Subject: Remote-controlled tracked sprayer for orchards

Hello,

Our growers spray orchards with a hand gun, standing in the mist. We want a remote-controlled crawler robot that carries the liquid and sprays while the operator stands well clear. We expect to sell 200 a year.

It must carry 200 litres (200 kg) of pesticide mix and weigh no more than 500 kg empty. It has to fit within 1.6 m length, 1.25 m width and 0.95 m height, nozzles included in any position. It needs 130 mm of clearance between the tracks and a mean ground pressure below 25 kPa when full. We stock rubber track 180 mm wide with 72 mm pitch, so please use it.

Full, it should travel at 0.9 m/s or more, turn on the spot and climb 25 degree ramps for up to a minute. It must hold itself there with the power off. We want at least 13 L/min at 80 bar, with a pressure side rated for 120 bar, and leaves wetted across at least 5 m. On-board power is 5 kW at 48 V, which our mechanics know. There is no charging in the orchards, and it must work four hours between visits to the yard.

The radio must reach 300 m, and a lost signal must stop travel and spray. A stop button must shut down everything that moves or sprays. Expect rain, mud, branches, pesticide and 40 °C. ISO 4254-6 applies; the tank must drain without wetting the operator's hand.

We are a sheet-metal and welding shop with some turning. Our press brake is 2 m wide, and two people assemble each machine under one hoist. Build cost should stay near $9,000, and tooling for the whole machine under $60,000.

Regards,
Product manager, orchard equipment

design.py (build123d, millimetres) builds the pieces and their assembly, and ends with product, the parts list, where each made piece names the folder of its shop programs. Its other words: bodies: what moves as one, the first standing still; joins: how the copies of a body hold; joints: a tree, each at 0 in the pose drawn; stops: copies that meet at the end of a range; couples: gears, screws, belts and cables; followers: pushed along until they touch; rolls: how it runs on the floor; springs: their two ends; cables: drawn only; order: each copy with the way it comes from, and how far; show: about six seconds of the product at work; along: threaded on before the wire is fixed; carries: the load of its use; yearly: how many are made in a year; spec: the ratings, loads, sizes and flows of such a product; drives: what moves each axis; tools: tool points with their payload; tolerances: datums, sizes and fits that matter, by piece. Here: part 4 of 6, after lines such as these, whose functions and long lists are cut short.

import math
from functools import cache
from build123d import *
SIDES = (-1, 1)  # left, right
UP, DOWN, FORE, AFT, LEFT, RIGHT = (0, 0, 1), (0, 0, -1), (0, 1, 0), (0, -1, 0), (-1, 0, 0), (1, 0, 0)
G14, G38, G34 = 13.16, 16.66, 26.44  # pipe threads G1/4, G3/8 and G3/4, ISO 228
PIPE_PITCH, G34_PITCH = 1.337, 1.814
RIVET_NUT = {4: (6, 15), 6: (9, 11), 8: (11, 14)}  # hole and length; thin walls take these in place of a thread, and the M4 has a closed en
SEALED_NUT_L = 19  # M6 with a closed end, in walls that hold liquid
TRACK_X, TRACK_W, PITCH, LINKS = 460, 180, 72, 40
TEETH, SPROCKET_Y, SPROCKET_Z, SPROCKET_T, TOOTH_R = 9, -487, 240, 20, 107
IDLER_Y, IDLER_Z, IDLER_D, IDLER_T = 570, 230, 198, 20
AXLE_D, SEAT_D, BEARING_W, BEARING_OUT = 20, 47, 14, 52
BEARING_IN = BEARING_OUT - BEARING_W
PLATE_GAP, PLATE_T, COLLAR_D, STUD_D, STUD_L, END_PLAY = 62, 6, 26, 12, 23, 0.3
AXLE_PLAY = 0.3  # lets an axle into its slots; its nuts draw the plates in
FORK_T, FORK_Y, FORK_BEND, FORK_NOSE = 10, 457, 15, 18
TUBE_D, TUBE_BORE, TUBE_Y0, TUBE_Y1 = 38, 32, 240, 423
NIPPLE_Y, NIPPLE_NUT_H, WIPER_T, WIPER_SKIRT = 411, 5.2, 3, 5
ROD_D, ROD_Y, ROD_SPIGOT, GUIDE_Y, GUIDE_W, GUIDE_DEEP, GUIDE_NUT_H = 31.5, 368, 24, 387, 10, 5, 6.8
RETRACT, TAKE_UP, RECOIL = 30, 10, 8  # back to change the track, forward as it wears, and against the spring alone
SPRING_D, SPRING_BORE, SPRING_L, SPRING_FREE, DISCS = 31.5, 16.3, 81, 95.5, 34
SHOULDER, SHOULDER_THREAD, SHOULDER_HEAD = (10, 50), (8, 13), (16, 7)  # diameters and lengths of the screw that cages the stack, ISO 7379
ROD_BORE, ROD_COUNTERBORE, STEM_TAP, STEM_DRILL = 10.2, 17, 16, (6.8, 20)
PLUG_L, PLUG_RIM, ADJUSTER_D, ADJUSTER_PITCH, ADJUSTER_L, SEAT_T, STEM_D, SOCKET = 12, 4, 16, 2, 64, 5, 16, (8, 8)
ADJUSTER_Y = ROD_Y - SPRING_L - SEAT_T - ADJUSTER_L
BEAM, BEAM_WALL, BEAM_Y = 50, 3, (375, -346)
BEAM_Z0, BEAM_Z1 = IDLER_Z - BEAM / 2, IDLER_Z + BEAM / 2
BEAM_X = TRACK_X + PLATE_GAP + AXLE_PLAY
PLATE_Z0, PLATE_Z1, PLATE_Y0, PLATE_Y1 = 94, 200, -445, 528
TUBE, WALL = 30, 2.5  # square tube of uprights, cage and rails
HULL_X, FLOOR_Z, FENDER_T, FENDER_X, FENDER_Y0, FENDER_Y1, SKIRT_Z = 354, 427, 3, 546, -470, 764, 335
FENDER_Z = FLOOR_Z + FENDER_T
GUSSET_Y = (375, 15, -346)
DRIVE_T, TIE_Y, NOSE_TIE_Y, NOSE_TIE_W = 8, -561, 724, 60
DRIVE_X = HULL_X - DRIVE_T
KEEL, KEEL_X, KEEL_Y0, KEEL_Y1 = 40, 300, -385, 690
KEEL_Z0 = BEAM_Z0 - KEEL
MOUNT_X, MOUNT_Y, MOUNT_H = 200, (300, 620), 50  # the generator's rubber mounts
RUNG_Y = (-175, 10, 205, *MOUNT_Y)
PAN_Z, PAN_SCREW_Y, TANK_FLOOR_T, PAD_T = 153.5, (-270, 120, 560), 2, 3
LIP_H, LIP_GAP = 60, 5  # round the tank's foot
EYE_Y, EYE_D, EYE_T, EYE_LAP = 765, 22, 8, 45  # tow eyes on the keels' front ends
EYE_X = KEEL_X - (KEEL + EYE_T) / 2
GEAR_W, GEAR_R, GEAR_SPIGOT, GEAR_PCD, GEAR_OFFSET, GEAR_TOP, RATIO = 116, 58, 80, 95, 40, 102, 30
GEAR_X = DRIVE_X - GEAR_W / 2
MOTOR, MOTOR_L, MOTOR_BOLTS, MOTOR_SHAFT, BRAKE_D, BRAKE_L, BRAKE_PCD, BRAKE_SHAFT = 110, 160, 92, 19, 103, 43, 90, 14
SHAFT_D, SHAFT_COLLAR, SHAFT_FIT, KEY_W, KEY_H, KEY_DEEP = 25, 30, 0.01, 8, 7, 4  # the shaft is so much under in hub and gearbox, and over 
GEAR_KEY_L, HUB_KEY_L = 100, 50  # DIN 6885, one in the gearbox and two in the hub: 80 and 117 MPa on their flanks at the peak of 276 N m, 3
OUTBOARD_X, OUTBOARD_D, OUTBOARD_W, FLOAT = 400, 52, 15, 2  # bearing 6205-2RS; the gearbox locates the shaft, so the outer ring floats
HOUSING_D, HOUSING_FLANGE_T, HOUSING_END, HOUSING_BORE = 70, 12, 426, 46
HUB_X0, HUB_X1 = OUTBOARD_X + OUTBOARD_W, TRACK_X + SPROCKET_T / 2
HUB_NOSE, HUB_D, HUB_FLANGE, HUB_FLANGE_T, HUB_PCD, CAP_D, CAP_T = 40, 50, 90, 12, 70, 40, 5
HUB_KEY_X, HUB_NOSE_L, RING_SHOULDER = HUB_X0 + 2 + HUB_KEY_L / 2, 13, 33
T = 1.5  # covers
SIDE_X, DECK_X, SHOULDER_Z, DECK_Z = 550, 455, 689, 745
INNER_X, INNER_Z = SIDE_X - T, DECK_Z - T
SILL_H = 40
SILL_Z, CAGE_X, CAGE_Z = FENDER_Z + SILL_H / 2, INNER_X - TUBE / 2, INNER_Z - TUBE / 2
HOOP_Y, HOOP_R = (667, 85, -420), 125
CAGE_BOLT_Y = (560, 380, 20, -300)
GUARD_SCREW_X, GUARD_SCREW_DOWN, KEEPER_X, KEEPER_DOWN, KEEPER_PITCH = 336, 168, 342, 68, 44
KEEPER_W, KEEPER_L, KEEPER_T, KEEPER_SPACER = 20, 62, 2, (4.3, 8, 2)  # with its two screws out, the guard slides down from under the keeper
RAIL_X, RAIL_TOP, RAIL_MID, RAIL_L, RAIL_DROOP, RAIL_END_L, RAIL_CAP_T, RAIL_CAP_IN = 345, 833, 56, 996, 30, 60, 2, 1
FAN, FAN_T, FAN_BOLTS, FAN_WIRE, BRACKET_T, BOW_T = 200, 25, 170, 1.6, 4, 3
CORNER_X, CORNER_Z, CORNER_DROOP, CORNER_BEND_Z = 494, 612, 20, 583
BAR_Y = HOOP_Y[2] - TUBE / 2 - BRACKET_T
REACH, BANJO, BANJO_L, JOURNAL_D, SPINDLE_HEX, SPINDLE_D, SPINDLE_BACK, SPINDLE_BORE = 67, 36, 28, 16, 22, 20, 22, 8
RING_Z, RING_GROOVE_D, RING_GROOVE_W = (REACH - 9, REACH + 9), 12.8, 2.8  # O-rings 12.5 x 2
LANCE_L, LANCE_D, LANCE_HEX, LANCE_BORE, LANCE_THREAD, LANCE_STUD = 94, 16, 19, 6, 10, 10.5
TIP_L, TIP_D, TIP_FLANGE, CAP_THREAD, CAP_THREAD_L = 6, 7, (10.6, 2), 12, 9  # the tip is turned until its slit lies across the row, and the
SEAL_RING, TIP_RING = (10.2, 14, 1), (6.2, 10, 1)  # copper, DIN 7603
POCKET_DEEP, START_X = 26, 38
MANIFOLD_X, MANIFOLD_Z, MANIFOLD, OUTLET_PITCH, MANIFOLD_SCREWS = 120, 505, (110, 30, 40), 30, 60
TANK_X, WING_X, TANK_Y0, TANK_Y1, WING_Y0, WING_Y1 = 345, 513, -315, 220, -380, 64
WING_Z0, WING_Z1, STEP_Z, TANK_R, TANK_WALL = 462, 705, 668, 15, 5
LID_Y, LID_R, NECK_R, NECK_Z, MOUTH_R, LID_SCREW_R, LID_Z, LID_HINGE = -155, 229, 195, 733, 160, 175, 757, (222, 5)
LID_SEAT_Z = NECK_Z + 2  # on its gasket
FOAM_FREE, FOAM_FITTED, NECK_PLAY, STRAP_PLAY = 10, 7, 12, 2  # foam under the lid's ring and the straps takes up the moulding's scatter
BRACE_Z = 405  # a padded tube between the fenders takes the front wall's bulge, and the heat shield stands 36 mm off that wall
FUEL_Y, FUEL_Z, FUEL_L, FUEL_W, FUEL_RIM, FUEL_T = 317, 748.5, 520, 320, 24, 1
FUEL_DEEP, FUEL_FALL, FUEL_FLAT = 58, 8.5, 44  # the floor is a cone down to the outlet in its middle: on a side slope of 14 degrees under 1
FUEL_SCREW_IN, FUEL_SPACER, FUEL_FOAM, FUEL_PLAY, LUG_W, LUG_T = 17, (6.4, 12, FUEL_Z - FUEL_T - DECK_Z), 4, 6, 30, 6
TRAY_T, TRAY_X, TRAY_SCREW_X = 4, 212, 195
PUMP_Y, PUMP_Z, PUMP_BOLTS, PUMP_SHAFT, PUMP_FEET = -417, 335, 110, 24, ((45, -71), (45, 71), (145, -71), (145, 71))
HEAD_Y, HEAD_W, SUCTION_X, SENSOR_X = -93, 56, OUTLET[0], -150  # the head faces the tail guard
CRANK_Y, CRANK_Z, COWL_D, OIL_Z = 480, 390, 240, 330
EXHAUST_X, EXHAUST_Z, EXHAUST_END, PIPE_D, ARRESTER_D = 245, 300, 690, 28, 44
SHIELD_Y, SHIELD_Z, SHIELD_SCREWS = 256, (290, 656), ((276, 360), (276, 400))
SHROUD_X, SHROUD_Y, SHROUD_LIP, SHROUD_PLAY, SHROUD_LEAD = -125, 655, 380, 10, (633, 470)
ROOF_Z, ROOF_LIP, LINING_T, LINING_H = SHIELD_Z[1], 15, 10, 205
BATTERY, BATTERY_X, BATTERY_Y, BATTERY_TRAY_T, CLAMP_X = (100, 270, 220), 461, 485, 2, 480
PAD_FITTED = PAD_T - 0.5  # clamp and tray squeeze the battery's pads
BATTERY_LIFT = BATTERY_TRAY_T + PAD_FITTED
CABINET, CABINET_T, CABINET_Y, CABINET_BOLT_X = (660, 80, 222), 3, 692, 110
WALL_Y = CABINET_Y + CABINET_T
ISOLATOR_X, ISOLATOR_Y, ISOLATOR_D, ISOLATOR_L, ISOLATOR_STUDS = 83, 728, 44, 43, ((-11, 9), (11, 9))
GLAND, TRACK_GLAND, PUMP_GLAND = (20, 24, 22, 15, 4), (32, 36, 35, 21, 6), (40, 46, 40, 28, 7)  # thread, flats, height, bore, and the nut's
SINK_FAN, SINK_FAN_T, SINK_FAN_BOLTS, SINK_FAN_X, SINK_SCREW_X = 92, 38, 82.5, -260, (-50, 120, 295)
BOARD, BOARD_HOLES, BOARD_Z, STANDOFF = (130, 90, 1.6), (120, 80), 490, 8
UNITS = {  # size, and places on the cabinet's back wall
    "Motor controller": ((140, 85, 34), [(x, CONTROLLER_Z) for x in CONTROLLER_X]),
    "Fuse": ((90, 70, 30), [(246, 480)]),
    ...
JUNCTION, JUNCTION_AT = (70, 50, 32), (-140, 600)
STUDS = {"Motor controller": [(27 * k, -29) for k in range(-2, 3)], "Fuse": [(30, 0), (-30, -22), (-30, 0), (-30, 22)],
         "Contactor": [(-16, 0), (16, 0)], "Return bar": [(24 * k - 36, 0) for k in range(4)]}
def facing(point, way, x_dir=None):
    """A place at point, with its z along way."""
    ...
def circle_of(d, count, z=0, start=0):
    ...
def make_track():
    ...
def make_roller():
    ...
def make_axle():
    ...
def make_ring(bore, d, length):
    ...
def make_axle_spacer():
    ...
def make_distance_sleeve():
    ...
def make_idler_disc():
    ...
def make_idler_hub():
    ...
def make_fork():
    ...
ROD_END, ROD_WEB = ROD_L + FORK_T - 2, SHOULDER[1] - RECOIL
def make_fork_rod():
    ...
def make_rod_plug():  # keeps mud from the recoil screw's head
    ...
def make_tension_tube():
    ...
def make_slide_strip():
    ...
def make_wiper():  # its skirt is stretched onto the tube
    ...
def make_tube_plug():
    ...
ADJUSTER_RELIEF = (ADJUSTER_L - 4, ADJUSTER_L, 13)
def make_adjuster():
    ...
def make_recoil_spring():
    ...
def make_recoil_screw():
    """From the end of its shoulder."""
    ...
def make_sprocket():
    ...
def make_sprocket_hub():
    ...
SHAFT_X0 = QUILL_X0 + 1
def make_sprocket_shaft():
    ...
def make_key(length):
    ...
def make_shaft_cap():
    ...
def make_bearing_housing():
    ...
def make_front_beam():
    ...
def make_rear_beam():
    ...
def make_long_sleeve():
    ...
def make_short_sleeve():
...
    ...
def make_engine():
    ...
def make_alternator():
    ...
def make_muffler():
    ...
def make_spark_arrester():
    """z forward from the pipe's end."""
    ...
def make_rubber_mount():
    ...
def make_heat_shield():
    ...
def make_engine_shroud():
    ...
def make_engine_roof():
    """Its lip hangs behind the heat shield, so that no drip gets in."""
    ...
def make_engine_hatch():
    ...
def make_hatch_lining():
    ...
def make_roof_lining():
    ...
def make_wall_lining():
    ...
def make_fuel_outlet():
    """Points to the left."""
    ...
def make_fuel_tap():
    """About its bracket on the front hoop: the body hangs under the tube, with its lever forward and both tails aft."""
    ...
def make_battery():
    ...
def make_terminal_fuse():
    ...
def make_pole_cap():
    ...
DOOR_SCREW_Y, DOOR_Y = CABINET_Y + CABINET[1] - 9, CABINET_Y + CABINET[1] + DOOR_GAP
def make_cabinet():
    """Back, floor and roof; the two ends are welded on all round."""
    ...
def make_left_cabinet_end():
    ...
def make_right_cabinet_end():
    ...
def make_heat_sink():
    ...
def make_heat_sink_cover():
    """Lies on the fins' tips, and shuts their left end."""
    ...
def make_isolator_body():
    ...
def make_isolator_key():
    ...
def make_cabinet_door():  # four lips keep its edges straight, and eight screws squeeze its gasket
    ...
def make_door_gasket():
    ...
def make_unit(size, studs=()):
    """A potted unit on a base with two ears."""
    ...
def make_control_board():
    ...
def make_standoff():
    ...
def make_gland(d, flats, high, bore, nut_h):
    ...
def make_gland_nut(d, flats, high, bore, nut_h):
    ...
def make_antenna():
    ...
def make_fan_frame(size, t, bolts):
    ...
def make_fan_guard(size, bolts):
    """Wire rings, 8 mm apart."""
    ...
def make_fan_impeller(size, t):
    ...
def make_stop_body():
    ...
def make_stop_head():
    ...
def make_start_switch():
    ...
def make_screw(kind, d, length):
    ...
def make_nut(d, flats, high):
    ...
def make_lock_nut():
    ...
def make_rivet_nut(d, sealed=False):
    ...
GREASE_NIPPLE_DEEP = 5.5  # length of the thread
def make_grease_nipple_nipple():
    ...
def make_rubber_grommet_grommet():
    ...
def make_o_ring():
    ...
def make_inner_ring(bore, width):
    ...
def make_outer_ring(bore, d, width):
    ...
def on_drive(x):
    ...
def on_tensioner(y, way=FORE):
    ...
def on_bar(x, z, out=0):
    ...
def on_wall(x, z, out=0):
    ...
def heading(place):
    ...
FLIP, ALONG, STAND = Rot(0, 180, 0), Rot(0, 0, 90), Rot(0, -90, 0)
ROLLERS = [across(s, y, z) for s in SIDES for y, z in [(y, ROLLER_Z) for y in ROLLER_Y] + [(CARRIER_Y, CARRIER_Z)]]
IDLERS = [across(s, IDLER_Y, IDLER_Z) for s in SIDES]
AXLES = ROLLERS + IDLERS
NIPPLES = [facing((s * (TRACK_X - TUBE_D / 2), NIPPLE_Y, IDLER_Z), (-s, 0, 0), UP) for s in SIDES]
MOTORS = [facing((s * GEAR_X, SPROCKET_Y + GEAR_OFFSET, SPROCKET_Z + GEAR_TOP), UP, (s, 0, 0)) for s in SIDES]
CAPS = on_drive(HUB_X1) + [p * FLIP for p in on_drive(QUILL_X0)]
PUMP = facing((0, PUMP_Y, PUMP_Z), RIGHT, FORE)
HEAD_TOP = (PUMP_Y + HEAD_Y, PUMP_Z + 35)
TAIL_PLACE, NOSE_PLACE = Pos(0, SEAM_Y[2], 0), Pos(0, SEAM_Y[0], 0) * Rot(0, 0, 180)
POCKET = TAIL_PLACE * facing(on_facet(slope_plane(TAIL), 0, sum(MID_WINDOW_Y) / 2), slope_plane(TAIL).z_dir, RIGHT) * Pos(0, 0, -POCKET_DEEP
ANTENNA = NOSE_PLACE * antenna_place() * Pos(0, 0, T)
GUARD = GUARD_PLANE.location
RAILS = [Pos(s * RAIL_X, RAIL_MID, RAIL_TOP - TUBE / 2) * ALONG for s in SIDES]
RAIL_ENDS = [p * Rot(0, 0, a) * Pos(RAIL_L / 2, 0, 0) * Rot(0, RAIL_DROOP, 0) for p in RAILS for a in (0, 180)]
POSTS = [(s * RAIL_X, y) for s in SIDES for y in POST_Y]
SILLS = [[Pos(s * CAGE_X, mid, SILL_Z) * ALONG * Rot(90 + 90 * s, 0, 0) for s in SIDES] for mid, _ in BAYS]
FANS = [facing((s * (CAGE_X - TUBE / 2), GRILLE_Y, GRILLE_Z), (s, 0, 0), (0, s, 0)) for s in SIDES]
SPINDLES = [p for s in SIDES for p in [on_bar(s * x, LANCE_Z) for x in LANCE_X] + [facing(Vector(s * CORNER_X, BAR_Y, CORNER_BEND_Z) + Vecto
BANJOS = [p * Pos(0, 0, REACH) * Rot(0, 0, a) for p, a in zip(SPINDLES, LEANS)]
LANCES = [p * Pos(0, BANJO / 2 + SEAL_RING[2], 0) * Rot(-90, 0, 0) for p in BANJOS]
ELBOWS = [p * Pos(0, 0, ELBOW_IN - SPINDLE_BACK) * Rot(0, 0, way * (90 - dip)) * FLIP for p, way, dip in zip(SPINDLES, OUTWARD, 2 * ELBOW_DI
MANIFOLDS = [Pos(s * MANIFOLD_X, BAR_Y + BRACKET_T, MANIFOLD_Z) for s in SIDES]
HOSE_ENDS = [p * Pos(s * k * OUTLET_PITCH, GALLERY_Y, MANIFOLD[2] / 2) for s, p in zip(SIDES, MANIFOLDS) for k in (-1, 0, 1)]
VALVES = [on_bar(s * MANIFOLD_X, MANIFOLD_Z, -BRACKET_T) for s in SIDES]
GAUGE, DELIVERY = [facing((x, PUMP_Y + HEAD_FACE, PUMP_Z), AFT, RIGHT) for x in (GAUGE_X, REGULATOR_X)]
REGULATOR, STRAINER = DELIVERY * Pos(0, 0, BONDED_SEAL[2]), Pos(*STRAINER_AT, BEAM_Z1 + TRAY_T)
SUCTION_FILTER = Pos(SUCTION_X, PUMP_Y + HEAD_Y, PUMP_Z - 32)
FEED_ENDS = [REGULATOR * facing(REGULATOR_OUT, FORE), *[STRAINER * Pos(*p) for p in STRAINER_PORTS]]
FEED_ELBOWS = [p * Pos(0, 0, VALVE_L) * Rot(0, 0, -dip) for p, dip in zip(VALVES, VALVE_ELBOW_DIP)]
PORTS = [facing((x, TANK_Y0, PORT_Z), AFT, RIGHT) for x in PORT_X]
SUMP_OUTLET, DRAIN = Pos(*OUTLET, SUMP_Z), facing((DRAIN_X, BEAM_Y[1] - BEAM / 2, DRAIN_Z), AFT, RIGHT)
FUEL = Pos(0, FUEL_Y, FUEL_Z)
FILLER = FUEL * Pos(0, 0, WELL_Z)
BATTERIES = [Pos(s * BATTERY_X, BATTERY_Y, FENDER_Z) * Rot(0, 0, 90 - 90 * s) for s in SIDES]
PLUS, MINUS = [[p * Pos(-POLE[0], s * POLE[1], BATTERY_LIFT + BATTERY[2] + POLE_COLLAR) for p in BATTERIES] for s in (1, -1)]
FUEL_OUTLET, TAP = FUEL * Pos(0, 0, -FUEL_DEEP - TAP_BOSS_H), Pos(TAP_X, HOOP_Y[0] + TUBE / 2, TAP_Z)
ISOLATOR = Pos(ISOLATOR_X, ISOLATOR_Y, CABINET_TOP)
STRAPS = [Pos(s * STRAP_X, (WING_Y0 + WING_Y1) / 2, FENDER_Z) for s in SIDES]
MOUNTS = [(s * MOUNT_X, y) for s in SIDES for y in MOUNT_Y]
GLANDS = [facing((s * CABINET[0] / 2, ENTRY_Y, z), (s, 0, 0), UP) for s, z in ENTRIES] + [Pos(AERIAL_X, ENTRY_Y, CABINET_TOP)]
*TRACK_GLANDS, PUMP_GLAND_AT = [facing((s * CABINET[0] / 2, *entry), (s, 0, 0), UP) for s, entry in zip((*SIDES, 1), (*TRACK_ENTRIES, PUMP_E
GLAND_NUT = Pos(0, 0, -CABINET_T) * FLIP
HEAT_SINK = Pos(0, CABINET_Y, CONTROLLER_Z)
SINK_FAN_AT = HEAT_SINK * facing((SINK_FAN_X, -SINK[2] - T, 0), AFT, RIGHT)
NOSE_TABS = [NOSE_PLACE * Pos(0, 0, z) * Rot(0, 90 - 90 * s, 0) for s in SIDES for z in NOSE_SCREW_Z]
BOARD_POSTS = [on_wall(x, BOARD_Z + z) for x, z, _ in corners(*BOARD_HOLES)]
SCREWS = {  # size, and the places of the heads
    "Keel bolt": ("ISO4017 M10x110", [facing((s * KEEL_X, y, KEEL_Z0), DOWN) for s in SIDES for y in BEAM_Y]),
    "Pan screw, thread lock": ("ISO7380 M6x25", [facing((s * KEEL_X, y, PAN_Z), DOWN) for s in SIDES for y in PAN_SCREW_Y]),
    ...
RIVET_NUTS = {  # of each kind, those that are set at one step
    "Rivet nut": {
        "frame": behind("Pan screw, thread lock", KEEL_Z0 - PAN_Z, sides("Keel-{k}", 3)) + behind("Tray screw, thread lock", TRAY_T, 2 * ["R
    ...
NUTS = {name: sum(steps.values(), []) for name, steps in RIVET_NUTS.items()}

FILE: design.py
SHORT_SLEEVES = ([(Pos(s * KEEL_X, y, KEEL_Z0), f"Keel-{k}") for k, s in enumerate(SIDES, 1) for y in BEAM_Y] + [(Pos(x, y, KEEL_Z0), f"Rung-{RUNG_Y.index(y) + 1}") for x, y in MOUNTS]
                 + [(Pos(s * CABINET_BOLT_X, NOSE_TIE_Y, FLOOR_Z - KEEL), "Nose tie-1") for s in SIDES]
                 + [(Pos(s * CAGE_X, y, FENDER_Z), f"{'Front' if y > HOOP_Y[1] else 'Middle'} sill-{k}") for k, s in enumerate(SIDES, 1) for y in CAGE_BOLT_Y])


def screws(name):
    size, places = SCREWS[name]
    kind, thread = size.split()
    d, length = (float(v) for v in thread.lstrip("M").split("x"))
    return [p * make_screw(kind, d, length) for p in places]


def at(places, part):
    return [p * part for p in places]


def units(name):
    size, places = UNITS[name]
    return at([on_wall(x, z) for x, z in places], make_unit(size, STUDS.get(name, ())))


if __name__ == "__main__":
    assembly = Compound(children=[
        Pos(0, BEAM_Y[0], IDLER_Z) * make_front_beam(),  # Front cross beam-1
        Pos(0, BEAM_Y[1], IDLER_Z) * make_rear_beam(),  # Rear cross beam-1
        *at([Pos(s * (TRACK_X - PLATE_GAP - AXLE_PLAY - PLATE_T / 2), 0, 0) for s in SIDES], make_inner_plate()),  # Inner side plate
        *at([Pos(s * (BEAM_X + PLATE_T / 2), 0, 0) for s in SIDES], make_outer_plate()),  # Outer side plate
        *at(on_tensioner(TUBE_Y0), make_tension_tube()),  # Tension tube
        *at(on_tensioner(TUBE_Y0), make_tube_plug()),  # Tube plug
        *at(NIPPLES, make_nut(6, 10, NIPPLE_NUT_H)),  # Nipple nut
        *at([p * Pos(0, 0, NIPPLE_NUT_H) for p in NIPPLES], make_grease_nipple_nipple()),  # Grease nipple
        *at(on_tensioner(TUBE_Y1), make_wiper()),  # Rod wiper
        *at([Pos(s * (TRACK_X + k * (PLATE_GAP + AXLE_PLAY + PLATE_T / 2)), 0, PLATE_Z1) for k in SIDES for s in SIDES], make_slide_strip()),  # Slide strip
        *at([Pos(s * (HULL_X - TUBE / 2), y, (BEAM_Z1 + FLOOR_Z) / 2) * STAND for s in SIDES for y in (BEAM_Y[0], BEAM_Y[1] - (BEAM - TUBE) / 2)], make_upright()),  # Upright
        *at([facing((x, SPROCKET_Y, SPROCKET_Z), RIGHT, FORE) for x in (-HULL_X, DRIVE_X)], make_drive_plate()),  # Drive plate
        Pos(0, TIE_Y, BEAM_Z1 - TUBE / 2) * make_tail_tie(),  # Tail tie-1
        Pos(SUCTION_X, TIE_Y, BEAM_Z1 - TUBE) * Rot(0, 0, 90) * Rot(0, 90, 0) * make_filter_guard(),  # Filter guard-1
        Pos(0, NOSE_TIE_Y, FLOOR_Z - KEEL / 2) * make_nose_tie(),  # Nose tie-1
        Pos(0, TANK_Y1 + PAD_T + TUBE / 2, BRACE_Z) * make_tank_brace(),  # Tank brace-1
        facing((0, TANK_Y1, BRACE_Z), FORE, RIGHT) * make_brace_pad(),  # Brace pad-1
        Pos(0, 0, 0) * make_left_fender(),  # Left fender-1
        Pos(0, 0, 0) * make_right_fender(),  # Right fender-1
        *at([Pos(s * (HULL_X + FENDER_T), y, FLOOR_Z) * Rot(0, 0, 90 - 90 * s) for s in SIDES for y in GUSSET_Y], make_gusset()),  # Gusset
        *at([Pos(s * KEEL_X, KEEL_MID, BEAM_Z0 - KEEL / 2) * ALONG for s in SIDES], make_keel()),  # Keel
        *at([Pos(0, y, BEAM_Z0 - KEEL / 2) for y in RUNG_Y], make_rung()),  # Rung
        *at([Pos(s * EYE_X, EYE_Y, BEAM_Z0 - KEEL / 2) for s in SIDES], make_tow_eye()),  # Tow eye
        Pos(0, 0, BEAM_Z0) * make_tank_floor(),  # Tank floor-1
        Pos(0, 0, BEAM_Z0 + TANK_FLOOR_T) * make_tank_pad(),  # Tank pad-1
        *at([Pos(s * (TANK_X + LIP_GAP - PAD_T / 2), 0, BEAM_Z0) * STAND for s in SIDES], make_tank_side_pad()),  # Tank side pad
        *at([Pos(s * KEEL_X, y, BEAM_Z0) for y in BEAM_Y for s in SIDES], make_long_sleeve()),  # Long crush sleeve
        *at([p for p, _ in SHORT_SLEEVES], make_short_sleeve()),  # Short crush sleeve
        *at([p for p, _ in NUTS["Rivet nut"]], make_rivet_nut(6)),  # Rivet nut
        *at([p for p, _ in NUTS["Closed rivet nut"]], make_rivet_nut(4)),  # Closed rivet nut
        *at([p for p, _ in NUTS["Sealed rivet nut"]], make_rivet_nut(6, sealed=True)),  # Sealed rivet nut
        *screws("Keel bolt"),  # Keel bolt
        *at([p * Pos(0, 0, -BEAM - KEEL) * FLIP for p in SCREWS["Keel bolt"][1]], make_lock_nut()),  # Keel nut
        Pos(0, 0, 0) * make_belly_pan(),  # Belly pan-1
        *at([p * Pos(0, 0, -T) * FLIP for p in SCREWS["Pan screw, thread lock"][1]], make_ring(6.4, 12, KEEL_Z0 - PAN_Z - T)),  # Pan spacer
        *screws("Pan screw, thread lock"),  # Pan screw, thread lock
        *at([Pos(s * TRACK_X, 0, 0) for s in SIDES], make_track()),  # Track
        *at(ROLLERS, make_roller()),  # Roller
        *at(IDLERS, make_idler_hub()),  # Idler hub
        *at(IDLERS, make_idler_disc()),  # Idler disc
        *at([p * Pos(0, 0, z) for p in AXLES for z in (BEARING_IN, -BEARING_OUT)], make_outer_ring(AXLE_D, SEAT_D, BEARING_W)),  # Wheel bearing outer ring
        *at([p * Pos(0, 0, z) for p in AXLES for z in (BEARING_IN, -BEARING_OUT)], make_inner_ring(AXLE_D, BEARING_W)),  # Wheel bearing inner ring
        *at([p * Pos(0, 0, -BEARING_IN) for p in AXLES], make_distance_sleeve()),  # Distance sleeve
        *at(AXLES, make_axle()),  # Axle
        *at([p * Pos(0, 0, BEARING_OUT + END_PLAY) for p in AXLES], make_axle_spacer()),  # Axle spacer
        *at([p * turn * Pos(0, 0, PLATE_GAP + AXLE_PLAY + t) for axles, t in ((ROLLERS, PLATE_T), (IDLERS, FORK_T)) for p in axles for turn in (Rot(0, 0, 0), FLIP)], make_nut(STUD_D, 18, 10.8)),  # Axle nut, thread lock
        *at([Pos(s * TRACK_X, FORK_Y, IDLER_Z) for s in SIDES], make_fork()),  # Idler fork
        *at([facing((s * TRACK_X, ROD_Y, IDLER_Z), FORE, DOWN) for s in SIDES], make_fork_rod()),  # Fork rod
        *at(on_tensioner(ROD_Y - SPRING_L), make_recoil_spring()),  # Recoil spring
        *at(on_tensioner(ADJUSTER_Y), make_adjuster()),  # Adjuster
        *at(on_tensioner(ROD_Y - RECOIL), make_recoil_screw()),  # Recoil screw, thread lock
        *at(on_tensioner(ROD_Y + ROD_END), make_rod_plug()),  # Rod plug
        *at(on_tensioner(TUBE_Y0 - PLUG_RIM, AFT), make_nut(ADJUSTER_D, 24, 8)),  # Adjuster lock nut
        *at([p * Pos(0, 0, -GUIDE_NUT_H) for p in SCREWS["Guide screw, thread lock"][1]], make_nut(8, 13, GUIDE_NUT_H)),  # Guide nut
        *screws("Guide screw, thread lock"),  # Guide screw, thread lock
        *at([Pos(s * GEAR_X, SPROCKET_Y, SPROCKET_Z) for s in SIDES], make_gearbox_case()),  # Gearbox case
        *at(on_drive(GEAR_X), make_gearbox_output()),  # Gearbox output
        *at(MOTORS, make_gearbox_input()),  # Gearbox input
        *at(MOTORS, make_track_motor()),  # Track motor stator
        *at(MOTORS, make_track_rotor()),  # Track motor rotor
        *at([p * Pos(0, 0, MOTOR_L) * Rot(0, 0, a) for p, a in zip(MOTORS, (0, RELEASE_ANGLE))], make_brake_body()),  # Brake body
        *at([p * Pos(0, 0, MOTOR_L) for p in MOTORS], make_brake_disc()),  # Brake disc
        *screws("Motor screw, thread lock"),  # Motor screw, thread lock
        *screws("Brake screw, thread lock"),  # Brake screw, thread lock
        *at(on_drive(SHAFT_X0), make_sprocket_shaft()),  # Sprocket shaft
        *at([p * Pos(SHAFT_D / 2 - KEY_DEEP, 0, 0) for p in on_drive(GEAR_X)], make_key(GEAR_KEY_L)),  # Gearbox key
        *at([p * Rot(0, 0, a) * Pos(SHAFT_D / 2 - KEY_DEEP, 0, 0) for a in (0, 180) for p in on_drive(HUB_KEY_X)], make_key(HUB_KEY_L)),  # Key
        *at(on_drive(HULL_X), make_bearing_housing()),  # Bearing housing
        *at(on_drive(OUTBOARD_X), make_outer_ring(SHAFT_D, OUTBOARD_D, OUTBOARD_W)),  # Sprocket bearing outer ring
        *at(on_drive(OUTBOARD_X), make_inner_ring(SHAFT_D, OUTBOARD_W)),  # Sprocket bearing inner ring
        *at(on_drive(HOUSING_END - 8), make_ring(HUB_NOSE, OUTBOARD_D, 7)),  # Shaft seal
        *screws("Gearbox screw, thread lock"),  # Gearbox screw, thread lock
        *at(on_drive(HUB_X0), make_sprocket_hub()),  # Sprocket hub
        *at(on_drive(HUB_X1 - SPROCKET_T), make_sprocket()),  # Sprocket
        *screws("Sprocket bolt, thread lock"),  # Sprocket bolt, thread lock
        *at(CAPS, make_shaft_cap()),  # Shaft cap
        *screws("Shaft bolt, thread lock"),  # Shaft bolt, thread lock
        Pos(0, 0, BEAM_Z1) * make_pump_tray(),  # Pump tray-1
        SUCTION_FILTER * make_suction_filter(),  # Suction filter-1
        STRAINER * make_pressure_filter(),  # Pressure filter-1
        *at(FEED_ENDS, make_feed_hose_end()),  # Feed hose end
        *at([Pos(x, PUMP_Y + y, BEAM_Z1 + TRAY_T) for x, y in PUMP_FEET], make_rivet_nut(8)),  # Pump rivet nut
        *screws("Tray screw, thread lock"),  # Tray screw, thread lock
        PUMP * make_pump_motor(),  # Pump motor stator-1
        PUMP * make_pump_rotor(),  # Pump motor rotor-1
        PUMP * make_pump_body(),  # Pump body-1
        PUMP * make_pump_crank(),  # Pump crankshaft-1
        *screws("Pump screw, thread lock"),  # Pump screw, thread lock
        *screws("Pump foot screw, thread lock"),  # Pump foot screw, thread lock
        REGULATOR * make_regulator(),  # Pressure regulator-1
        *at([DELIVERY, REGULATOR * Pos(0, 0, REGULATOR_T)], make_ring(*BONDED_SEAL)),  # Bonded seal
        DELIVERY * Pos(0, 0, BANJO_GRIP) * make_banjo_bolt(),  # Banjo bolt-1
        Pos(SENSOR_X, *HEAD_TOP) * make_pressure_sensor(),  # Pressure sensor-1
        GAUGE * make_pressure_gauge(),  # Pressure gauge-1
        *at([Pos(x, y, BEAM_Z0) for x, y in MOUNTS], make_rubber_mount()),  # Rubber mount
        *screws("Mount bolt, thread lock"),  # Mount bolt, thread lock
        Pos(0, 0, 0) * make_engine(),  # Generator engine-1
        facing((30, CRANK_Y, CRANK_Z), RIGHT, AFT) * make_alternator(),  # Generator alternator-1
        Pos(0, 0, 0) * make_muffler(),  # Generator muffler-1
        facing((EXHAUST_X, EXHAUST_END, EXHAUST_Z), FORE) * make_spark_arrester(),  # Spark arrester-1
        *screws("Generator bolt, thread lock"),  # Generator bolt, thread lock
        Pos(0, SHIELD_Y, 0) * make_heat_shield(),  # Heat shield-1
        *screws("Shield screw, thread lock"),  # Shield screw, thread lock
        Pos(0, 0, 0) * make_engine_shroud(),  # Engine shroud-1
        Pos(0, 0, ROOF_Z) * make_engine_roof(),  # Engine roof-1
        Pos(0, 0, ROOF_Z) * make_roof_lining(),  # Roof lining-1
        *at([facing((0, y, ROOF_Z - LINING_T), AFT, RIGHT) for y in (SHIELD_Y + T + LINING_T, SHROUD_Y)], make_wall_lining()),  # Wall lining
        Pos(0, 0, ROOF_Z + T) * make_engine_hatch(),  # Engine hatch-1
        Pos(0, 0, ROOF_Z + T) * make_hatch_lining(),  # Hatch lining-1
        *screws("Hatch screw, nylon patch"),  # Hatch screw, nylon patch
        *screws("Shroud screw, thread lock"),  # Shroud screw, thread lock
        *at([facing((x, *SHROUD_LEAD), RIGHT) for x in (SHROUD_X, HULL_X)], make_rubber_grommet_grommet()),  # Cable grommet
        Pos(0, 0, 0) * make_spray_tank(),  # Spray tank-1
        SUMP_OUTLET * make_tank_outlet(),  # Tank outlet-1
        SUMP_OUTLET * Pos(0, 0, TANK_WALL) * make_outlet_bush(),  # Outlet bush-1
        DRAIN * make_drain_valve(),  # Drain valve body-1
        DRAIN * make_drain_handle(),  # Drain valve handle-1
        *screws("Drain screw, thread lock"),  # Drain screw, thread lock
        PORTS[0] * make_agitator(),  # Agitator jet-1
        PORTS[1] * make_level_switch(),  # Level switch-1
        *at(PORTS, make_nut(PORT_THREAD, 30, 8)),  # Bulkhead nut
        *at(STRAPS, make_tank_strap()),  # Tank strap
        *at([p * Pos(0, 0, WING_Z1 + FOAM_FITTED - FENDER_Z) for p in STRAPS], make_strap_pad()),  # Strap pad
        *at(BATTERIES, make_battery_tray()),  # Battery tray

        *at([p * Pos(0, 0, BATTERY_TRAY_T) for p in BATTERIES], make_battery_pad()),  # Battery pad
        *at([p * facing((s * (BATTERY[0] / 2 + PAD_FITTED), 0, 15), (-s, 0, 0), UP) for p in BATTERIES for s in SIDES], make_battery_side_pad()),  # Battery side pad
        *at([p * Pos(0, 0, BATTERY_LIFT) for p in BATTERIES], make_battery()),  # Battery
        *at([Pos(s * CLAMP_X, BATTERY_Y, FENDER_Z) for s in SIDES], make_battery_clamp()),  # Battery clamp
        PLUS[0] * make_terminal_fuse(),  # Link fuse-1
        PLUS[1] * make_terminal_fuse(),  # Main fuse-1
        *at(MINUS, make_pole_cap()),  # Pole cap
        *screws("Strap screw, thread lock"),  # Strap screw, thread lock
        Pos(0, WALL_Y, 0) * make_cabinet(),  # Cabinet-1
        Pos(-CABINET[0] / 2, 0, 0) * make_left_cabinet_end(),  # Left cabinet end-1
        Pos(CABINET[0] / 2 - CABINET_T, 0, 0) * make_right_cabinet_end(),  # Right cabinet end-1
        HEAT_SINK * make_heat_sink(),  # Heat sink-1
        HEAT_SINK * make_heat_sink_cover(),  # Heat sink cover-1
        *screws("Sink cover screw, nylon patch"),  # Sink cover screw, nylon patch
        SINK_FAN_AT * make_fan_frame(SINK_FAN, SINK_FAN_T, SINK_FAN_BOLTS),  # Sink fan frame-1
        SINK_FAN_AT * make_fan_impeller(SINK_FAN, SINK_FAN_T),  # Sink fan impeller-1
        SINK_FAN_AT * Pos(0, 0, SINK_FAN_T) * make_fan_guard(SINK_FAN, SINK_FAN_BOLTS),  # Sink fan guard-1
        *screws("Sink fan screw, nylon patch"),  # Sink fan screw, nylon patch
        ISOLATOR * make_isolator_body(),  # Main switch body-1
        ISOLATOR * make_isolator_key(),  # Main switch key-1
        ISOLATOR * Pos(0, 0, -CABINET_T) * FLIP * make_nut(ISOLATOR_D, 52, 6),  # Main switch nut-1
        *screws("Cabinet bolt"),  # Cabinet bolt
        *at([p * Pos(0, 0, -KEEL - CABINET_T) * FLIP for p in SCREWS["Cabinet bolt"][1]], make_lock_nut()),  # Cabinet nut
        *at(GLANDS, make_gland(*GLAND)),  # Cable gland
        *at([p * GLAND_NUT for p in GLANDS], make_gland_nut(*GLAND)),  # Gland nut
        *at(TRACK_GLANDS, make_gland(*TRACK_GLAND)),  # Track cable gland
        *at([p * GLAND_NUT for p in TRACK_GLANDS], make_gland_nut(*TRACK_GLAND)),  # Track gland nut
        PUMP_GLAND_AT * make_gland(*PUMP_GLAND),  # Pump cable gland-1
        PUMP_GLAND_AT * GLAND_NUT * make_gland_nut(*PUMP_GLAND),  # Pump gland nut-1
        *units("Motor controller"),  # Motor controller
        *units("Fuse"),  # Fuse
        *units("Contactor"),  # Contactor
        *units("Auxiliary fuse"),  # Auxiliary fuse
        *units("Precharge fuse"),  # Precharge fuse
        *units("Radio receiver"),  # Radio receiver
        *units("Return bar"),  # Return bar
        *screws("Unit screw, nylon patch"),  # Unit screw, nylon patch
        *at(BOARD_POSTS, make_standoff()),  # Standoff
        on_wall(0, BOARD_Z, STANDOFF) * make_control_board(),  # Control board-1
        *screws("Board screw, nylon patch"),  # Board screw, nylon patch
        Pos(0, DOOR_Y, 0) * make_cabinet_door(),  # Cabinet door-1
        facing((0, DOOR_Y, FLOOR_Z + CABINET[2] / 2), AFT, RIGHT) * make_door_gasket(),  # Door gasket-1
        *screws("Door screw, thread lock"),  # Door screw, thread lock
        Pos(0, HOOP_Y[0], 0) * make_front_hoop(),  # Front hoop-1
        Pos(0, HOOP_Y[1], 0) * make_middle_hoop(),  # Middle hoop-1
        Pos(0, HOOP_Y[2], 0) * make_rear_hoop(),  # Rear hoop-1
        *at(SILLS[0], make_front_sill()),  # Front sill
        *at(SILLS[1], make_middle_sill()),  # Middle sill
        *at([Pos(s * RAIL_X, BAYS[0][0], CAGE_Z) * ALONG for s in SIDES], make_front_roof_tube()),  # Front roof tube
        *at([Pos(s * RAIL_X, BAYS[1][0], CAGE_Z) * ALONG for s in SIDES], make_middle_roof_tube()),  # Middle roof tube
        *at([Pos(x, y, INNER_Z) for x, y in POSTS], make_spigot()),  # Spigot
        *at([Pos(x, y, INNER_Z - LUG_T) * Rot(0, 0, 180 * (x < 0)) for x, y in FUEL_SCREWS], make_tank_lug()),  # Tank lug
        TAIL_PLACE * make_tail_bow(),  # Tail bow-1
        *at(NOSE_TABS, make_nose_tab()),  # Nose tab
        on_bar(0, 0, -BRACKET_T) * make_nozzle_bar(),  # Nozzle bar-1
        *at([Pos(s * CORNER_X, BAR_Y, CORNER_BEND_Z) for s in SIDES], make_corner_bracket()),  # Corner bracket
        *at([p * Pos(0, 0, -BRACKET_T) for p in FANS], make_fan_plate()),  # Fan plate
        *screws("Cage bolt"),  # Cage bolt
        *at([p * Pos(0, 0, -FENDER_T - SILL_H) * FLIP for p in SCREWS["Cage bolt"][1]], make_lock_nut()),  # Cage nut
        *at(FANS, make_fan_frame(FAN, FAN_T, FAN_BOLTS)),  # Fan frame
        *at(FANS, make_fan_impeller(FAN, FAN_T)),  # Fan impeller
        *at([p * Pos(0, 0, FAN_T) for p in FANS], make_fan_guard(FAN, FAN_BOLTS)),  # Fan guard
        *screws("Fan screw, nylon patch"),  # Fan screw, nylon patch
        FUEL * make_fuel_tank_top(),  # Fuel tank top-1
        FUEL * Rot(180, 0, 0) * make_fuel_tank_bottom(),  # Fuel tank bottom-1
        FILLER * make_filler_neck(),  # Filler neck-1
        FILLER * make_fuel_cap(),  # Fuel cap-1
        FUEL * Pos(0, 0, -FUEL_DEEP) * make_tap_boss(),  # Tap boss-1
        FUEL_OUTLET * make_fuel_outlet(),  # Fuel outlet-1
        TAP * make_fuel_tap(),  # Fuel tap-1
        *screws("Tap screw, nylon patch"),  # Tap screw, nylon patch
        Pos(0, FUEL_Y, DECK_Z) * make_fuel_tank_gasket(),  # Fuel tank gasket-1
        *at([Pos(x, y, DECK_Z) for x, y in FUEL_SCREWS], make_ring(*FUEL_SPACER)),  # Fuel tank spacer
        *screws("Fuel tank screw, nylon patch"),  # Fuel tank screw, nylon patch
        *at(MANIFOLDS, make_manifold()),  # Manifold
        *at([p * facing((MANIFOLD[0] / 2, GALLERY_Y, GALLERY_Z), RIGHT) for p in MANIFOLDS], make_port_plug()),  # Port plug
        *at(HOSE_ENDS, make_hose_end()),  # Hose end
        *screws("Manifold screw, thread lock"),  # Manifold screw, thread lock
        *at(VALVES, make_section_valve()),  # Section valve
        *at(FEED_ELBOWS, make_feed_elbow()),  # Feed hose elbow
        on_bar(*JUNCTION_AT) * make_unit(JUNCTION),  # Junction box-1
        *screws("Apron screw, nylon patch"),  # Apron screw, nylon patch
        *at(SPINDLES, make_spindle()),  # Swivel spindle
        *at([p * Pos(0, 0, -BRACKET_T) * FLIP for p in SPINDLES], make_nut(G14, 19, 6)),  # Spindle nut, thread lock
        *at(ELBOWS, make_hose_elbow()),  # Hose elbow
        *at([p * Pos(0, 0, z) for p in SPINDLES for z in RING_Z], make_o_ring()),  # O-ring
        *at(BANJOS, make_banjo()),  # Banjo
        *at([p * Pos(0, 0, BANJO_Z1) for p in SPINDLES], make_ring(10.5, 20, 0.5)),  # Wave washer
        *at([p * Pos(0, 0, BANJO_Z1 + 0.5) for p in SPINDLES], make_lock_nut()),  # Swivel nut
        *at(LANCES, make_lance()),  # Lance
        *at([p * Pos(0, 0, -SEAL_RING[2]) for p in LANCES], make_ring(*SEAL_RING)),  # Sealing ring
        *at([p * Pos(0, 0, LANCE_L) for p in LANCES], make_ring(*TIP_RING)),  # Tip sealing ring
        *at([p * Pos(0, 0, TIP_Z) for p in LANCES], make_fan_tip()),  # Fan nozzle tip
        *at([p * Pos(0, 0, TIP_Z + TIP_FLANGE[1]) for p in LANCES], make_tip_nut()),  # Tip nut
        Pos(0, 0, 0) * make_front_hood(),  # Front hood-1
        Pos(0, 0, 0) * make_middle_hood(),  # Middle hood-1
        TAIL_PLACE * make_tail_panel(),  # Tail panel-1
        TAIL_PLACE * make_left_tail_corner(),  # Left tail corner-1
        TAIL_PLACE * make_right_tail_corner(),  # Right tail corner-1
        POCKET * make_switch_pocket(),  # Switch pocket-1
        POCKET * make_stop_body(),  # Emergency stop body-1
        POCKET * make_stop_head(),  # Emergency stop head-1
        POCKET * Pos(0, 0, -8) * make_nut(22, 27, 6),  # Emergency stop nut-1
        POCKET * Pos(START_X, 0, 0) * make_start_switch(),  # Start switch-1
        POCKET * Pos(START_X, 0, 0) * make_nut(6, 10, 3.2),  # Start switch nut-1
        NOSE_PLACE * make_nose_panel(),  # Nose panel-1
        NOSE_PLACE * make_left_nose_corner(),  # Left nose corner-1
        NOSE_PLACE * make_right_nose_corner(),  # Right nose corner-1
        ANTENNA * make_antenna(),  # Antenna-1
        ANTENNA * Pos(0, 0, -T) * FLIP * make_nut(12, 18, 6),  # Antenna nut-1
        *screws("Cover screw, thread lock"),  # Cover screw, thread lock
        GUARD * make_left_cheek(),  # Left cheek-1
        GUARD * make_right_cheek(),  # Right cheek-1
        *screws("Cheek screw, thread lock"),  # Cheek screw, thread lock
        GUARD * make_tail_guard(),  # Tail guard-1
        *at([GUARD * Pos(*p, -T) for p, d in GUARD_HOLES if d == 4], make_ring(*KEEPER_SPACER)),  # Keeper spacer
        *at([GUARD * Pos(s * KEEPER_X, -KEEPER_DOWN, KEEPER_SPACER[2] - T) for s in SIDES], make_keeper()),  # Guard keeper
        *screws("Keeper screw, thread lock"),  # Keeper screw, thread lock
        *screws("Tail guard screw, nylon patch"),  # Tail guard screw, nylon patch
        Pos(0, 0, 0) * make_front_guard(),  # Front guard-1
        *screws("Guard screw, thread lock"),  # Guard screw, thread lock
        *at(RAILS, make_rail()),  # Roof rail
        *at(RAIL_ENDS, make_rail_end()),  # Rail end
        *at([p * Pos(RAIL_END_L - RAIL_CAP_T - RAIL_CAP_IN, 0, 0) for p in RAIL_ENDS], make_rail_cap()),  # Rail cap
        *at([Pos(x, y, (POST_Z0 + POST_Z1) / 2) * STAND for x, y in POSTS], make_post()),  # Rail post
        *at([Pos(x, y, DECK_Z) for x, y in POSTS], make_post_gasket()),  # Post gasket
        *screws("Post screw, thread lock"),  # Post screw, thread lock
        Pos(0, LID_Y, NECK_Z) * make_neck_gasket(),  # Neck gasket-1
        Pos(0, LID_Y, DECK_Z) * make_deck_seal(),  # Deck seal-1
        Pos(0, LID_Y, LID_SEAT_Z) * make_lid_ring(),  # Lid ring-1
        Pos(0, LID_Y + LID_HINGE[0], LID_Z + LID_HINGE[1]) * make_lid_pin(),  # Lid pin-1
        Pos(0, LID_Y, LID_Z) * make_lid(),  # Lid-1
        Pos(0, LID_Y, LID_Z) * make_lid_handle(),  # Lid handle-1
        *at([Pos(*p) for p in LID_SCREWS], make_limiter()),  # Lid sleeve
        *screws("Lid screw, nylon patch"),  # Lid screw, nylon patch
        Pos(0, LID_Y, LID_SEAT_Z) * make_basket(),  # Filler basket-1
    ])


# ---------------------------------------------------------------- product

def made(name, material, finish, **more):
    return {name: {"folder": name.lower().replace(" ", "_"), "material": material, "finish": finish, **more}}


def bought(name, what, finish=None, grams=None, material=None, threads=None, **more):
    given = {"bought": what, "finish": finish, "grams": grams, "material": material, "threads": threads}
    return {name: {**{k: v for k, v in given.items() if v}, **more}}


def thread(d, pitch, start, way, length, male=False):
    return {"male": male, "d": d, "pitch": pitch, "from": list(start), "to": list(Vector(start) + Vector(way) * length)}


def c(name, *numbers):
    return [f"{name}-{k}" for k in numbers or (1,)]


def span(name, last, first=1):
    return c(name, *range(first, last + 1))


def put(copies, way=UP, travel=60):
    return {"put": copies, "from": list(way), "travel": travel}


def each(name, count, way=UP, travel=60):
    return put(span(name, count), way, travel)


def group(name, steps, way=UP, travel=60):
    return [{"group": name, "steps": steps}, put(["@" + name], way, travel)]


def drive_in(name, *numbers, travel=0):
    """Each screw comes along its own axis."""
    size, places = SCREWS[name]
    return along_axes(name, places, numbers or range(1, len(places) + 1), travel or int(size.split("x")[1]) + 2)


def set_nuts(step):
    """The rivet nuts of every kind that are set at this step."""
    numbers = {name: [k for k, nut in enumerate(NUTS[name], 1) if any(nut is other for other in steps.get(step, ()))] for name, steps in RIVET_NUTS.items()}
    return [move for name, nuts in NUTS.items() for move in along_axes(name, [p for p, _ in nuts], numbers[name], SEALED_NUT_L + 2)]


def along_axes(name, places, numbers, travel):
    ways = {}
    for k in numbers:
        ways.setdefault(heading(places[k - 1]), []).append(f"{name}-{k}")
    return [put(copies, way, travel) for way, copies in ways.items()]


def welds(*pairs):
    return [[a, b, "weld"] for a, others in pairs for b in others]


S235, S355, DC01, C45 = "mild steel S235", "structural steel S355", "steel DC01", "steel C45"
GREY, WHITE, YELLOW, RED, RAIL_GREY = "#5d5f61 paint", "#f4f4f2 paint", "#d69c14 paint", "#cf2a30 paint", "#666866 paint"
SCREW_FINISH = {"Cover screw, thread lock": "#e6e6e2 paint", "Fuel tank screw, nylon patch": RED, "Lid screw, nylon patch": "stainless steel"}
TRACK_GEARBOX = f"right-angle hypoid gearbox reducer {RATIO}:1, size 063, hollow output 25 H7, spigot 80 g6, 280 N m"
TRACK_MOTOR = "brushless motor 48 V 1.3 kW 3000 rpm 4.14 N m, 110 frame, with Hall encoder, IP65"
# The pump moves 14.3 cm3 a turn: 25 L/min at 80 bar ask 20 N m and 3.7 kW. The six tips take 15 L/min, so that a tank lasts 13 minutes, and 10 L/min (5% of the tank) go through the agitator.
# With finer tips, 120 bar ask 30 N m, and 4 kW give 18 L/min. In the 25 mm suction line the liquid runs at 0.85 m/s, and takes 2.5 m of head to accelerate.
PUMP_MOTOR = "brushless motor 48 V 4 kW 1750 rpm 22 N m, 30 N m for 15 minutes, foot and flange, with Hall encoder, IP65"
PLUNGER_PUMP = "three-plunger pump 25 L/min at 1750 rpm, 120 bar, brass head, hollow shaft 24 mm"
GENERATOR = "petrol generator set 48 V DC 5 kW with starter-generator and charge controller (55.2 V, current limit by CAN), ignition relay, low-oil switch, fuel cut-off, muffler guard, without tank"
MAIN_SWITCH = "battery isolator switch 60 V 300 A, IP67, with key, for a 44.5 mm hole"
BRAKE = "enclosed spring-applied brake IP65 with hand release, 8 N m, 48 V, bore 14, 103 x 43"
TANK_LID = "hinged sprayer tank lid 460 mm with ring, vent and seal"
STOP = "sealed emergency stop switch IP67, 22 mm bush, 30 mm head, round block with 2 NC"
DRAIN_VALVE = "angle ball valve DN19 for sprayers, with foot, long stem and two hose tails, FKM seats"
COOLING_FAN = "axial fan 200 x 200 x 25 with brushless motor, 48 V 15 W, IP55"
PRESSURE_FAN = "axial fan 92 x 92 x 38 with brushless motor, 48 V 12 W, 6000 rpm, 12 L/s at 150 Pa, IP55"

PIECES = [
    *[made(n, S235, GREY) for n in ("Front cross beam", "Rear cross beam", "Inner side plate", "Outer side plate", "Tension tube", "Tube plug", "Upright", "Tail tie", "Nose tie", "Left fender", "Right fender", "Gusset",
                                    "Pump tray", "Front hoop", "Middle hoop", "Rear hoop", "Front sill", "Middle sill", "Front roof tube", "Middle roof tube", "Spigot", "Tail bow", "Nose tab",
                                    "Nozzle bar", "Fan plate", "Fork rod", "Battery tray", "Long crush sleeve", "Short crush sleeve", "Filter guard", "Tank lug", "Tank brace")],
    made("Tow eye", S355, YELLOW),
    *[made(n, S355, GREY) for n in ("Drive plate", "Idler fork", "Corner bracket")],
    *[made(n, S235, YELLOW) for n in ("Keel", "Rung", "Tank floor")],
    *[made(n, S235, RAIL_GREY) for n in ("Roof rail", "Rail end", "Rail cap", "Rail post")],
    *[made(n, DC01, WHITE) for n in ("Front hood", "Middle hood", "Tail panel", "Left tail corner", "Right tail corner", "Nose panel", "Left nose corner", "Right nose corner", "Tail guard", "Front guard", "Belly pan", "Left cheek", "Right cheek")],
    made("Switch pocket", DC01, "#9a9896 paint"), made("Guard keeper", "stainless steel 304", "stainless steel"),
    *[made(n, DC01, RED) for n in ("Fuel tank top", "Fuel tank bottom")], made("Filler neck", S235, RED), made("Tap boss", S235, RED),
    made("Roller", "ductile iron", "#958d80 zinc steel"), made("Idler disc", S355, "#70675c zinc steel"), made("Idler hub", S355, "#70675c zinc steel"),
    *[made(n, C45, "zinc steel") for n in ("Axle", "Axle spacer", "Sprocket hub", "Bearing housing")],
    *[made(n, S235, "zinc steel") for n in ("Shaft cap", "Distance sleeve")], made("Sprocket", "wear steel 450 HB", "#85878a paint"), made("Sprocket shaft", "alloy steel 42CrMo4", "blackened steel"),
    made("Adjuster", C45, "zinc steel", threads=[thread(ADJUSTER_D, ADJUSTER_PITCH, (0, 0, 0), UP, ADJUSTER_RELIEF[0], True)]),
    bought("Recoil spring", f"disc spring stack, {DISCS} discs DIN 2093 31.5 x 16.3 x 2 in series between two hardened shims, free length {SPRING_FREE}, 330 N/mm, 25.5 mm of travel", "blackened steel", 310, "spring steel"),
    bought("Recoil screw, thread lock", "shoulder screw 10 x 50, M8, ISO 7379, 12.9", "blackened steel", 45, "alloy steel 42CrMo4", [thread(SHOULDER_THREAD[0], 1.25, (0, 0, 0), DOWN, SHOULDER_THREAD[1], True)]),
    bought("Rod plug", f"push-in rubber plug for a {ROD_COUNTERBORE} mm bore", "black rubber", 1.8, "rubber NBR"),
    made("Spray tank", "HDPE", "#8e9092 plastic"),
    *[made(n, "stainless steel 304", "stainless steel") for n in ("Tank strap", "Battery clamp")],
    *[made(n, "aluminium 5052-H32", "aluminium") for n in ("Heat shield", "Engine shroud", "Engine roof", "Engine hatch", "Heat sink cover")], made("Heat sink", "aluminium 6063-T6", "aluminium"),
    *[made(n, "felt", "light grey felt") for n in ("Roof lining", "Hatch lining", "Wall lining")],
    *[made(n, "rubber EPDM", "black rubber") for n in ("Tank pad", "Post gasket", "Neck gasket", "Battery pad", "Battery side pad", "Tank side pad", "Brace pad")], *[made(n, "foam", "black foam") for n in ("Door gasket", "Deck seal", "Strap pad", "Fuel tank gasket")],
    *[made(n, "aluminium 5052-H32", "#c9ccc8 paint") for n in ("Cabinet", "Left cabinet end", "Right cabinet end", "Cabinet door")], made("Control board", "FR4", "green"),
    made("Manifold", "brass C360", "brass"), made("Swivel spindle", "stainless steel 303", "stainless steel"),
    made("Banjo", "brass C360", "nickel", threads=[thread(LANCE_THREAD, 1, (0, BANJO / 2, 0), AFT, (BANJO - JOURNAL_D) / 2)]),
    made("Lance", "stainless steel 303", WHITE, threads=[thread(LANCE_THREAD, 1, (0, 0, 0), DOWN, LANCE_STUD, True), thread(CAP_THREAD, 1, (0, 0, LANCE_L), DOWN, CAP_THREAD_L - 1.5, True)]),
    *[bought(n, size, SCREW_FINISH.get(n, "zinc steel")) for n, (size, _) in SCREWS.items()],
    bought("Fuel tank spacer", "spacer sleeve 6.4 x 12 x 2.5", "stainless steel", 1.6, "stainless steel 304"),
    bought("Lid sleeve", "flanged spacer sleeve 6.4 x 9 x 7", "stainless steel", 2.7, "stainless steel 304"), bought("Keeper spacer", "spacer sleeve 4.3 x 8 x 2", "stainless steel", 0.6, "stainless steel 304"),
    bought("Sealed rivet nut", "flush rivet nut M6, closed end, sealed, knurled stainless steel", "stainless steel", 5, "stainless steel 304", [thread(6, 1, (0, 0, 0), DOWN, SEALED_NUT_L - 2)]),
    bought("Cable grommet", "rubber grommet for a 16 mm hole, 16 x 12, 1.5 mm panel", "black rubber", 1.38, "rubber", flexible=True),
    bought("Guide nut", "ISO4032 M8", GREY), bought("Nipple nut", "ISO4032 M6", GREY), made("Slide strip", "stainless steel 304", "stainless steel"),
    bought("Grease nipple", "grease nipple M6, DIN 71412 A, straight", "zinc steel", 3.1, "zinc steel", [thread(6, 1, (0, 0, -GREASE_NIPPLE_DEEP), UP, GREASE_NIPPLE_DEEP, True)]),
    bought("Rod wiper", "wiper cap for a 32 mm rod and a 38 mm tube", "black rubber", 4, "rubber NBR"),
    bought("Closed rivet nut", "flush rivet nut M4, closed end, knurled aluminium", "aluminium", 1, "aluminium 5052-H32", [thread(4, 0.7, (0, 0, 0), DOWN, RIVET_NUT[4][1] - 2)]),
    *[bought(n, "ISO7040 M10") for n in ("Keel nut", "Cage nut", "Cabinet nut")], bought("Swivel nut", "ISO7040 M10", "stainless steel"),
    *[bought(n, f"flush rivet nut M{d}, knurled steel", "zinc steel", d - 3, S235, [thread(d, pitch, (0, 0, 0), DOWN, RIVET_NUT[d][1])]) for n, d, pitch in (("Rivet nut", 6, 1), ("Pump rivet nut", 8, 1.25))],
    bought("Axle nut, thread lock", "ISO4032 M12", "zinc steel"), bought("Adjuster lock nut", "ISO4035 M16"), bought("Wave washer", "DIN137 M10", "stainless steel"), bought("O-ring", "ORING 12.5x2", "black rubber", material="rubber FKM"),
    bought("Start switch nut", "ISO4035 M6"), bought("Antenna nut", "ISO4035 M12"),
    *[bought(f"Wheel bearing {n} ring", "sealed ball bearing 6204-2RS, 20 x 47 x 14", "steel", grams, "bearing steel 100Cr6") for n, grams in (("outer", 73), ("inner", 33))],
    *[bought(f"Sprocket bearing {n} ring", "sealed ball bearing 6205-2RS, 25 x 52 x 15", "steel", grams, "bearing steel 100Cr6") for n, grams in (("outer", 88), ("inner", 42))],
    bought("Shaft seal", f"radial shaft seal {HUB_NOSE} x {OUTBOARD_D} x 7, DIN 3760", "black rubber", 12, "rubber NBR"),
    *[bought(n, f"parallel key DIN 6885 A {KEY_W} x {KEY_H} x {length}", "steel", grams, C45) for n, length, grams in (("Gearbox key", GEAR_KEY_L, 43), ("Key", HUB_KEY_L, 21))],
    bought("Pan spacer", "spacer sleeve 6.4 x 12 x 10", "zinc steel", 6, S235),
    bought("Track", f"rubber track {TRACK_W} x {PITCH} x {LINKS}, steel cord and steel bars", "#2b2b2c rubber", 20000, "rubber NR"),
    bought("Gearbox case", TRACK_GEARBOX, "#9aa3ab paint", 3900, "aluminium A380", [thread(8, 1.25, (s * GEAR_W / 2, y, z), (-s, 0, 0), 18) for s in SIDES for y, z, _ in circle_of(GEAR_PCD, 4, 0, 45)]
           + [thread(8, 1.25, (x, GEAR_OFFSET + y, GEAR_TOP), DOWN, 14) for x, y, _ in MOTOR_HOLES]),
    bought("Gearbox output", TRACK_GEARBOX, "steel", 1900, "alloy steel 42CrMo4"), bought("Gearbox input", TRACK_GEARBOX, "steel", 350, "alloy steel 42CrMo4"),
    bought("Track motor stator", TRACK_MOTOR, "black paint", 4300, "aluminium 6063-T6", [thread(5, 0.8, p, DOWN, 12) for p in circle_of(BRAKE_PCD, 3, MOTOR_L, 60)]),
    bought("Track motor rotor", TRACK_MOTOR, "steel", 1700, C45),
    bought("Brake body", BRAKE, "zinc steel", 1480, S235), bought("Brake disc", BRAKE, "black", 145, C45),
    bought("Pump motor stator", PUMP_MOTOR, "#8d9296 paint", 7500, "aluminium A380", [thread(8, 1.25, p, UP, 14) for p in PUMP_FLANGE_HOLES]), bought("Pump motor rotor", PUMP_MOTOR, "steel", 3500, C45),
    bought("Pump body", PLUNGER_PUMP, "#0f7080 paint", 5600, "brass CW617N", [thread(G34, G34_PITCH, (HEAD_Y, -32, SUCTION_X), FORE, 16)]
           + [thread(d, PIPE_PITCH, point, way, PORT_TAP) for point, way, d in HEAD_PORTS]),
    bought("Pump crankshaft", PLUNGER_PUMP, "steel", 1400, "alloy steel 42CrMo4"),
    bought("Pressure regulator", "pressure regulating valve with bypass and relief, 120 bar 30 L/min, banjo inlet and outlet G3/8, set by key", "brass", 850, "brass CW617N",
           [thread(G38, PIPE_PITCH, REGULATOR_OUT, AFT, PORT_TAP - 1.5)]),
    bought("Banjo bolt", "banjo bolt G3/8 x 47", "stainless steel", 85, "stainless steel 316", [thread(G38, PIPE_PITCH, (0, 0, -BANJO_GRIP - PORT_STUD), UP, PORT_STUD + 4, True)]),
    bought("Bonded seal", "bonded seal G 3/8, 17.3 x 23.8 x 2, FKM lip, 400 bar", "stainless steel", 2.5, "stainless steel 316"),
    bought("Pressure sensor", "pressure sensor 160 bar, 0.5 to 4.5 V, G1/4", "stainless steel", 70, "stainless steel 316", [thread(G14, PIPE_PITCH, (0, 0, 0), DOWN, 10, True)]),
    bought("Pressure gauge", "back-entry pressure gauge 50 mm, glycerine filled, 160 bar, G1/4", "stainless steel", 130, "stainless steel 304", [thread(G14, PIPE_PITCH, (0, 0, 0), DOWN, 10, True)]),
    bought("Suction filter", "suction filter 32 mesh with shut-off valve, 60 L/min, G3/4 union, 25 mm tail", "black plastic", 260, "PP", [thread(G34, G34_PITCH, (0, 0, 0), UP, 14, True)]),
    bought("Pressure filter", "pressure filter 80 mesh, 150 bar, two outlets, G3/8", "stainless steel", 980, "stainless steel 316", [thread(G38, PIPE_PITCH, p, DOWN, PORT_TAP) for p in STRAINER_PORTS]),
    bought("Section valve", "solenoid valve 48 V 15 W, 150 bar, normally shut, G3/8 to G1/4", "stainless steel", 480, "stainless steel 316",
           [thread(G14, PIPE_PITCH, (0, 0, 0), DOWN, PORT_STUD, True), thread(G38, PIPE_PITCH, (0, 0, VALVE_L), DOWN, PORT_TAP)]),
    bought("Feed hose end", "crimped swivel hose end DN8, G3/8 male with seal", "stainless steel", 60, "stainless steel 316", [thread(G38, PIPE_PITCH, (0, 0, 0), DOWN, PORT_STUD, True)]),
    bought("Feed hose elbow", "crimped swivel hose elbow DN8, G3/8 male with seal", "stainless steel", 105, "stainless steel 316", [thread(G38, PIPE_PITCH, (0, 0, 0), DOWN, PORT_STUD, True)]),
    bought("Hose end", "crimped hose end DN6, G1/4 male", "stainless steel", 35, "stainless steel 316", [thread(G14, PIPE_PITCH, (0, 0, 0), DOWN, PORT_STUD, True)]),

    bought("Hose elbow", "crimped hose elbow DN6, G1/4 swivel nut, 60 degree cone", "stainless steel", 55, "stainless steel 316", [thread(G14, PIPE_PITCH, (0, 0, 0), UP, 10)]),
    bought("Port plug", "screw plug G1/4 with seal", "brass", 20, "brass C360", [thread(G14, PIPE_PITCH, (0, 0, 0), DOWN, PORT_STUD, True)]),
    bought("Spindle nut, thread lock", "lock nut G1/4", "brass", 9, "brass C360", [thread(G14, PIPE_PITCH, (0, 0, 0), UP, 6)]),
    bought("Fan nozzle tip", "flanged ceramic flat fan nozzle tip 65 degrees, 2.5 L/min at 80 bar", "#dcdcd6 plastic", 2, "stainless steel 303"),
    bought("Tip nut", "nozzle cap nut M12 x 1", "stainless steel", 5, "stainless steel 303", [thread(CAP_THREAD, 1, (0, 0, -1), DOWN, CAP_THREAD_L - 1)]),
    bought("Tip sealing ring", "flat sealing ring DIN 7603 6 x 10 x 1, copper", "copper", 0.4, "copper"),
    bought("Sealing ring", "flat sealing ring DIN 7603 10 x 14 x 1, copper, for M10", "copper", 0.6, "copper"),
    bought("Tank outlet", "tank tee 33 x 2 with gasket, tails of 25 and 19 mm", "black plastic", 70, "PP", [thread(OUTLET_THREAD, 2, (0, 0, 0), DOWN, 12)]),
    bought("Drain valve body", DRAIN_VALVE, "black plastic", 120, "PP"), bought("Drain valve handle", DRAIN_VALVE, "red plastic", 40, "PP"),
    bought("Agitator jet", "bulkhead agitator jet with gasket and dip tube, 14 mm tail", "black plastic", 50, "PP", [thread(PORT_THREAD, 1.5, (0, 0, -TANK_WALL), UP, 17, True)]),
    bought("Level switch", "bent-stem float switch with gasket, 50 V 0.5 A", "white plastic", 50, "PP", [thread(PORT_THREAD, 1.5, (0, 0, -TANK_WALL), UP, 17, True)]),
    bought("Outlet bush", "flush drain bush 33 x 2 with gasket", "black plastic", 9, "PP", [thread(OUTLET_THREAD, 2, (0, 0, 0), DOWN, TANK_WALL + 11, True)]),
    bought("Bulkhead nut", "bulkhead nut 21 x 1.5", "black plastic", 4, "PP", [thread(PORT_THREAD, 1.5, (0, 0, 0), UP, 8)]),
    bought("Lid ring", TANK_LID, "#5f6b73 plastic", 620, "PP"), bought("Lid pin", TANK_LID, "stainless steel", 23, "stainless steel 304"), bought("Lid", TANK_LID, "#7f909c plastic", 900, "PP"), bought("Lid handle", TANK_LID, "#dc2a2e plastic", 130, "PP"),
    bought("Filler basket", "sprayer filler basket 320 x 155, 18 mesh", "black plastic", 350, "PP"),
    bought("Generator engine", GENERATOR, "#4a4c4e paint", 22000, "aluminium A380"), bought("Generator alternator", GENERATOR, "aluminium", 9500, "aluminium A380"), bought("Generator muffler", GENERATOR, "blackened steel", 2200, "stainless steel 430"),
    bought("Rubber mount", "rubber buffer mount 50 x 50 M10, two tapped holes", "black rubber", 170, "rubber NR", [thread(10, 1.5, (0, 0, 0), UP, 12), thread(10, 1.5, (0, 0, MOUNT_H), DOWN, 12)]),
    bought("Fuel cap", "vented fuel cap M48 x 1.5", "#d8383c plastic", 60, "PA6", [thread(FILLER_THREAD, 1.5, (0, 0, 7), UP, 10)]),
    bought("Fuel outlet", "fuel outlet elbow with strainer and self-sealing quick coupling, M10 x 1", "zinc steel", 45, "zinc", [thread(10, 1, (0, 0, 0), UP, 8, True)]),
    bought("Fuel tap", "in-line fuel tap with bracket, 8 mm tails", "zinc steel", 110, "zinc"),
    bought("Spark arrester", "clamp-on spark arrester for a 28 mm pipe", "stainless steel", 190, "stainless steel 304"),
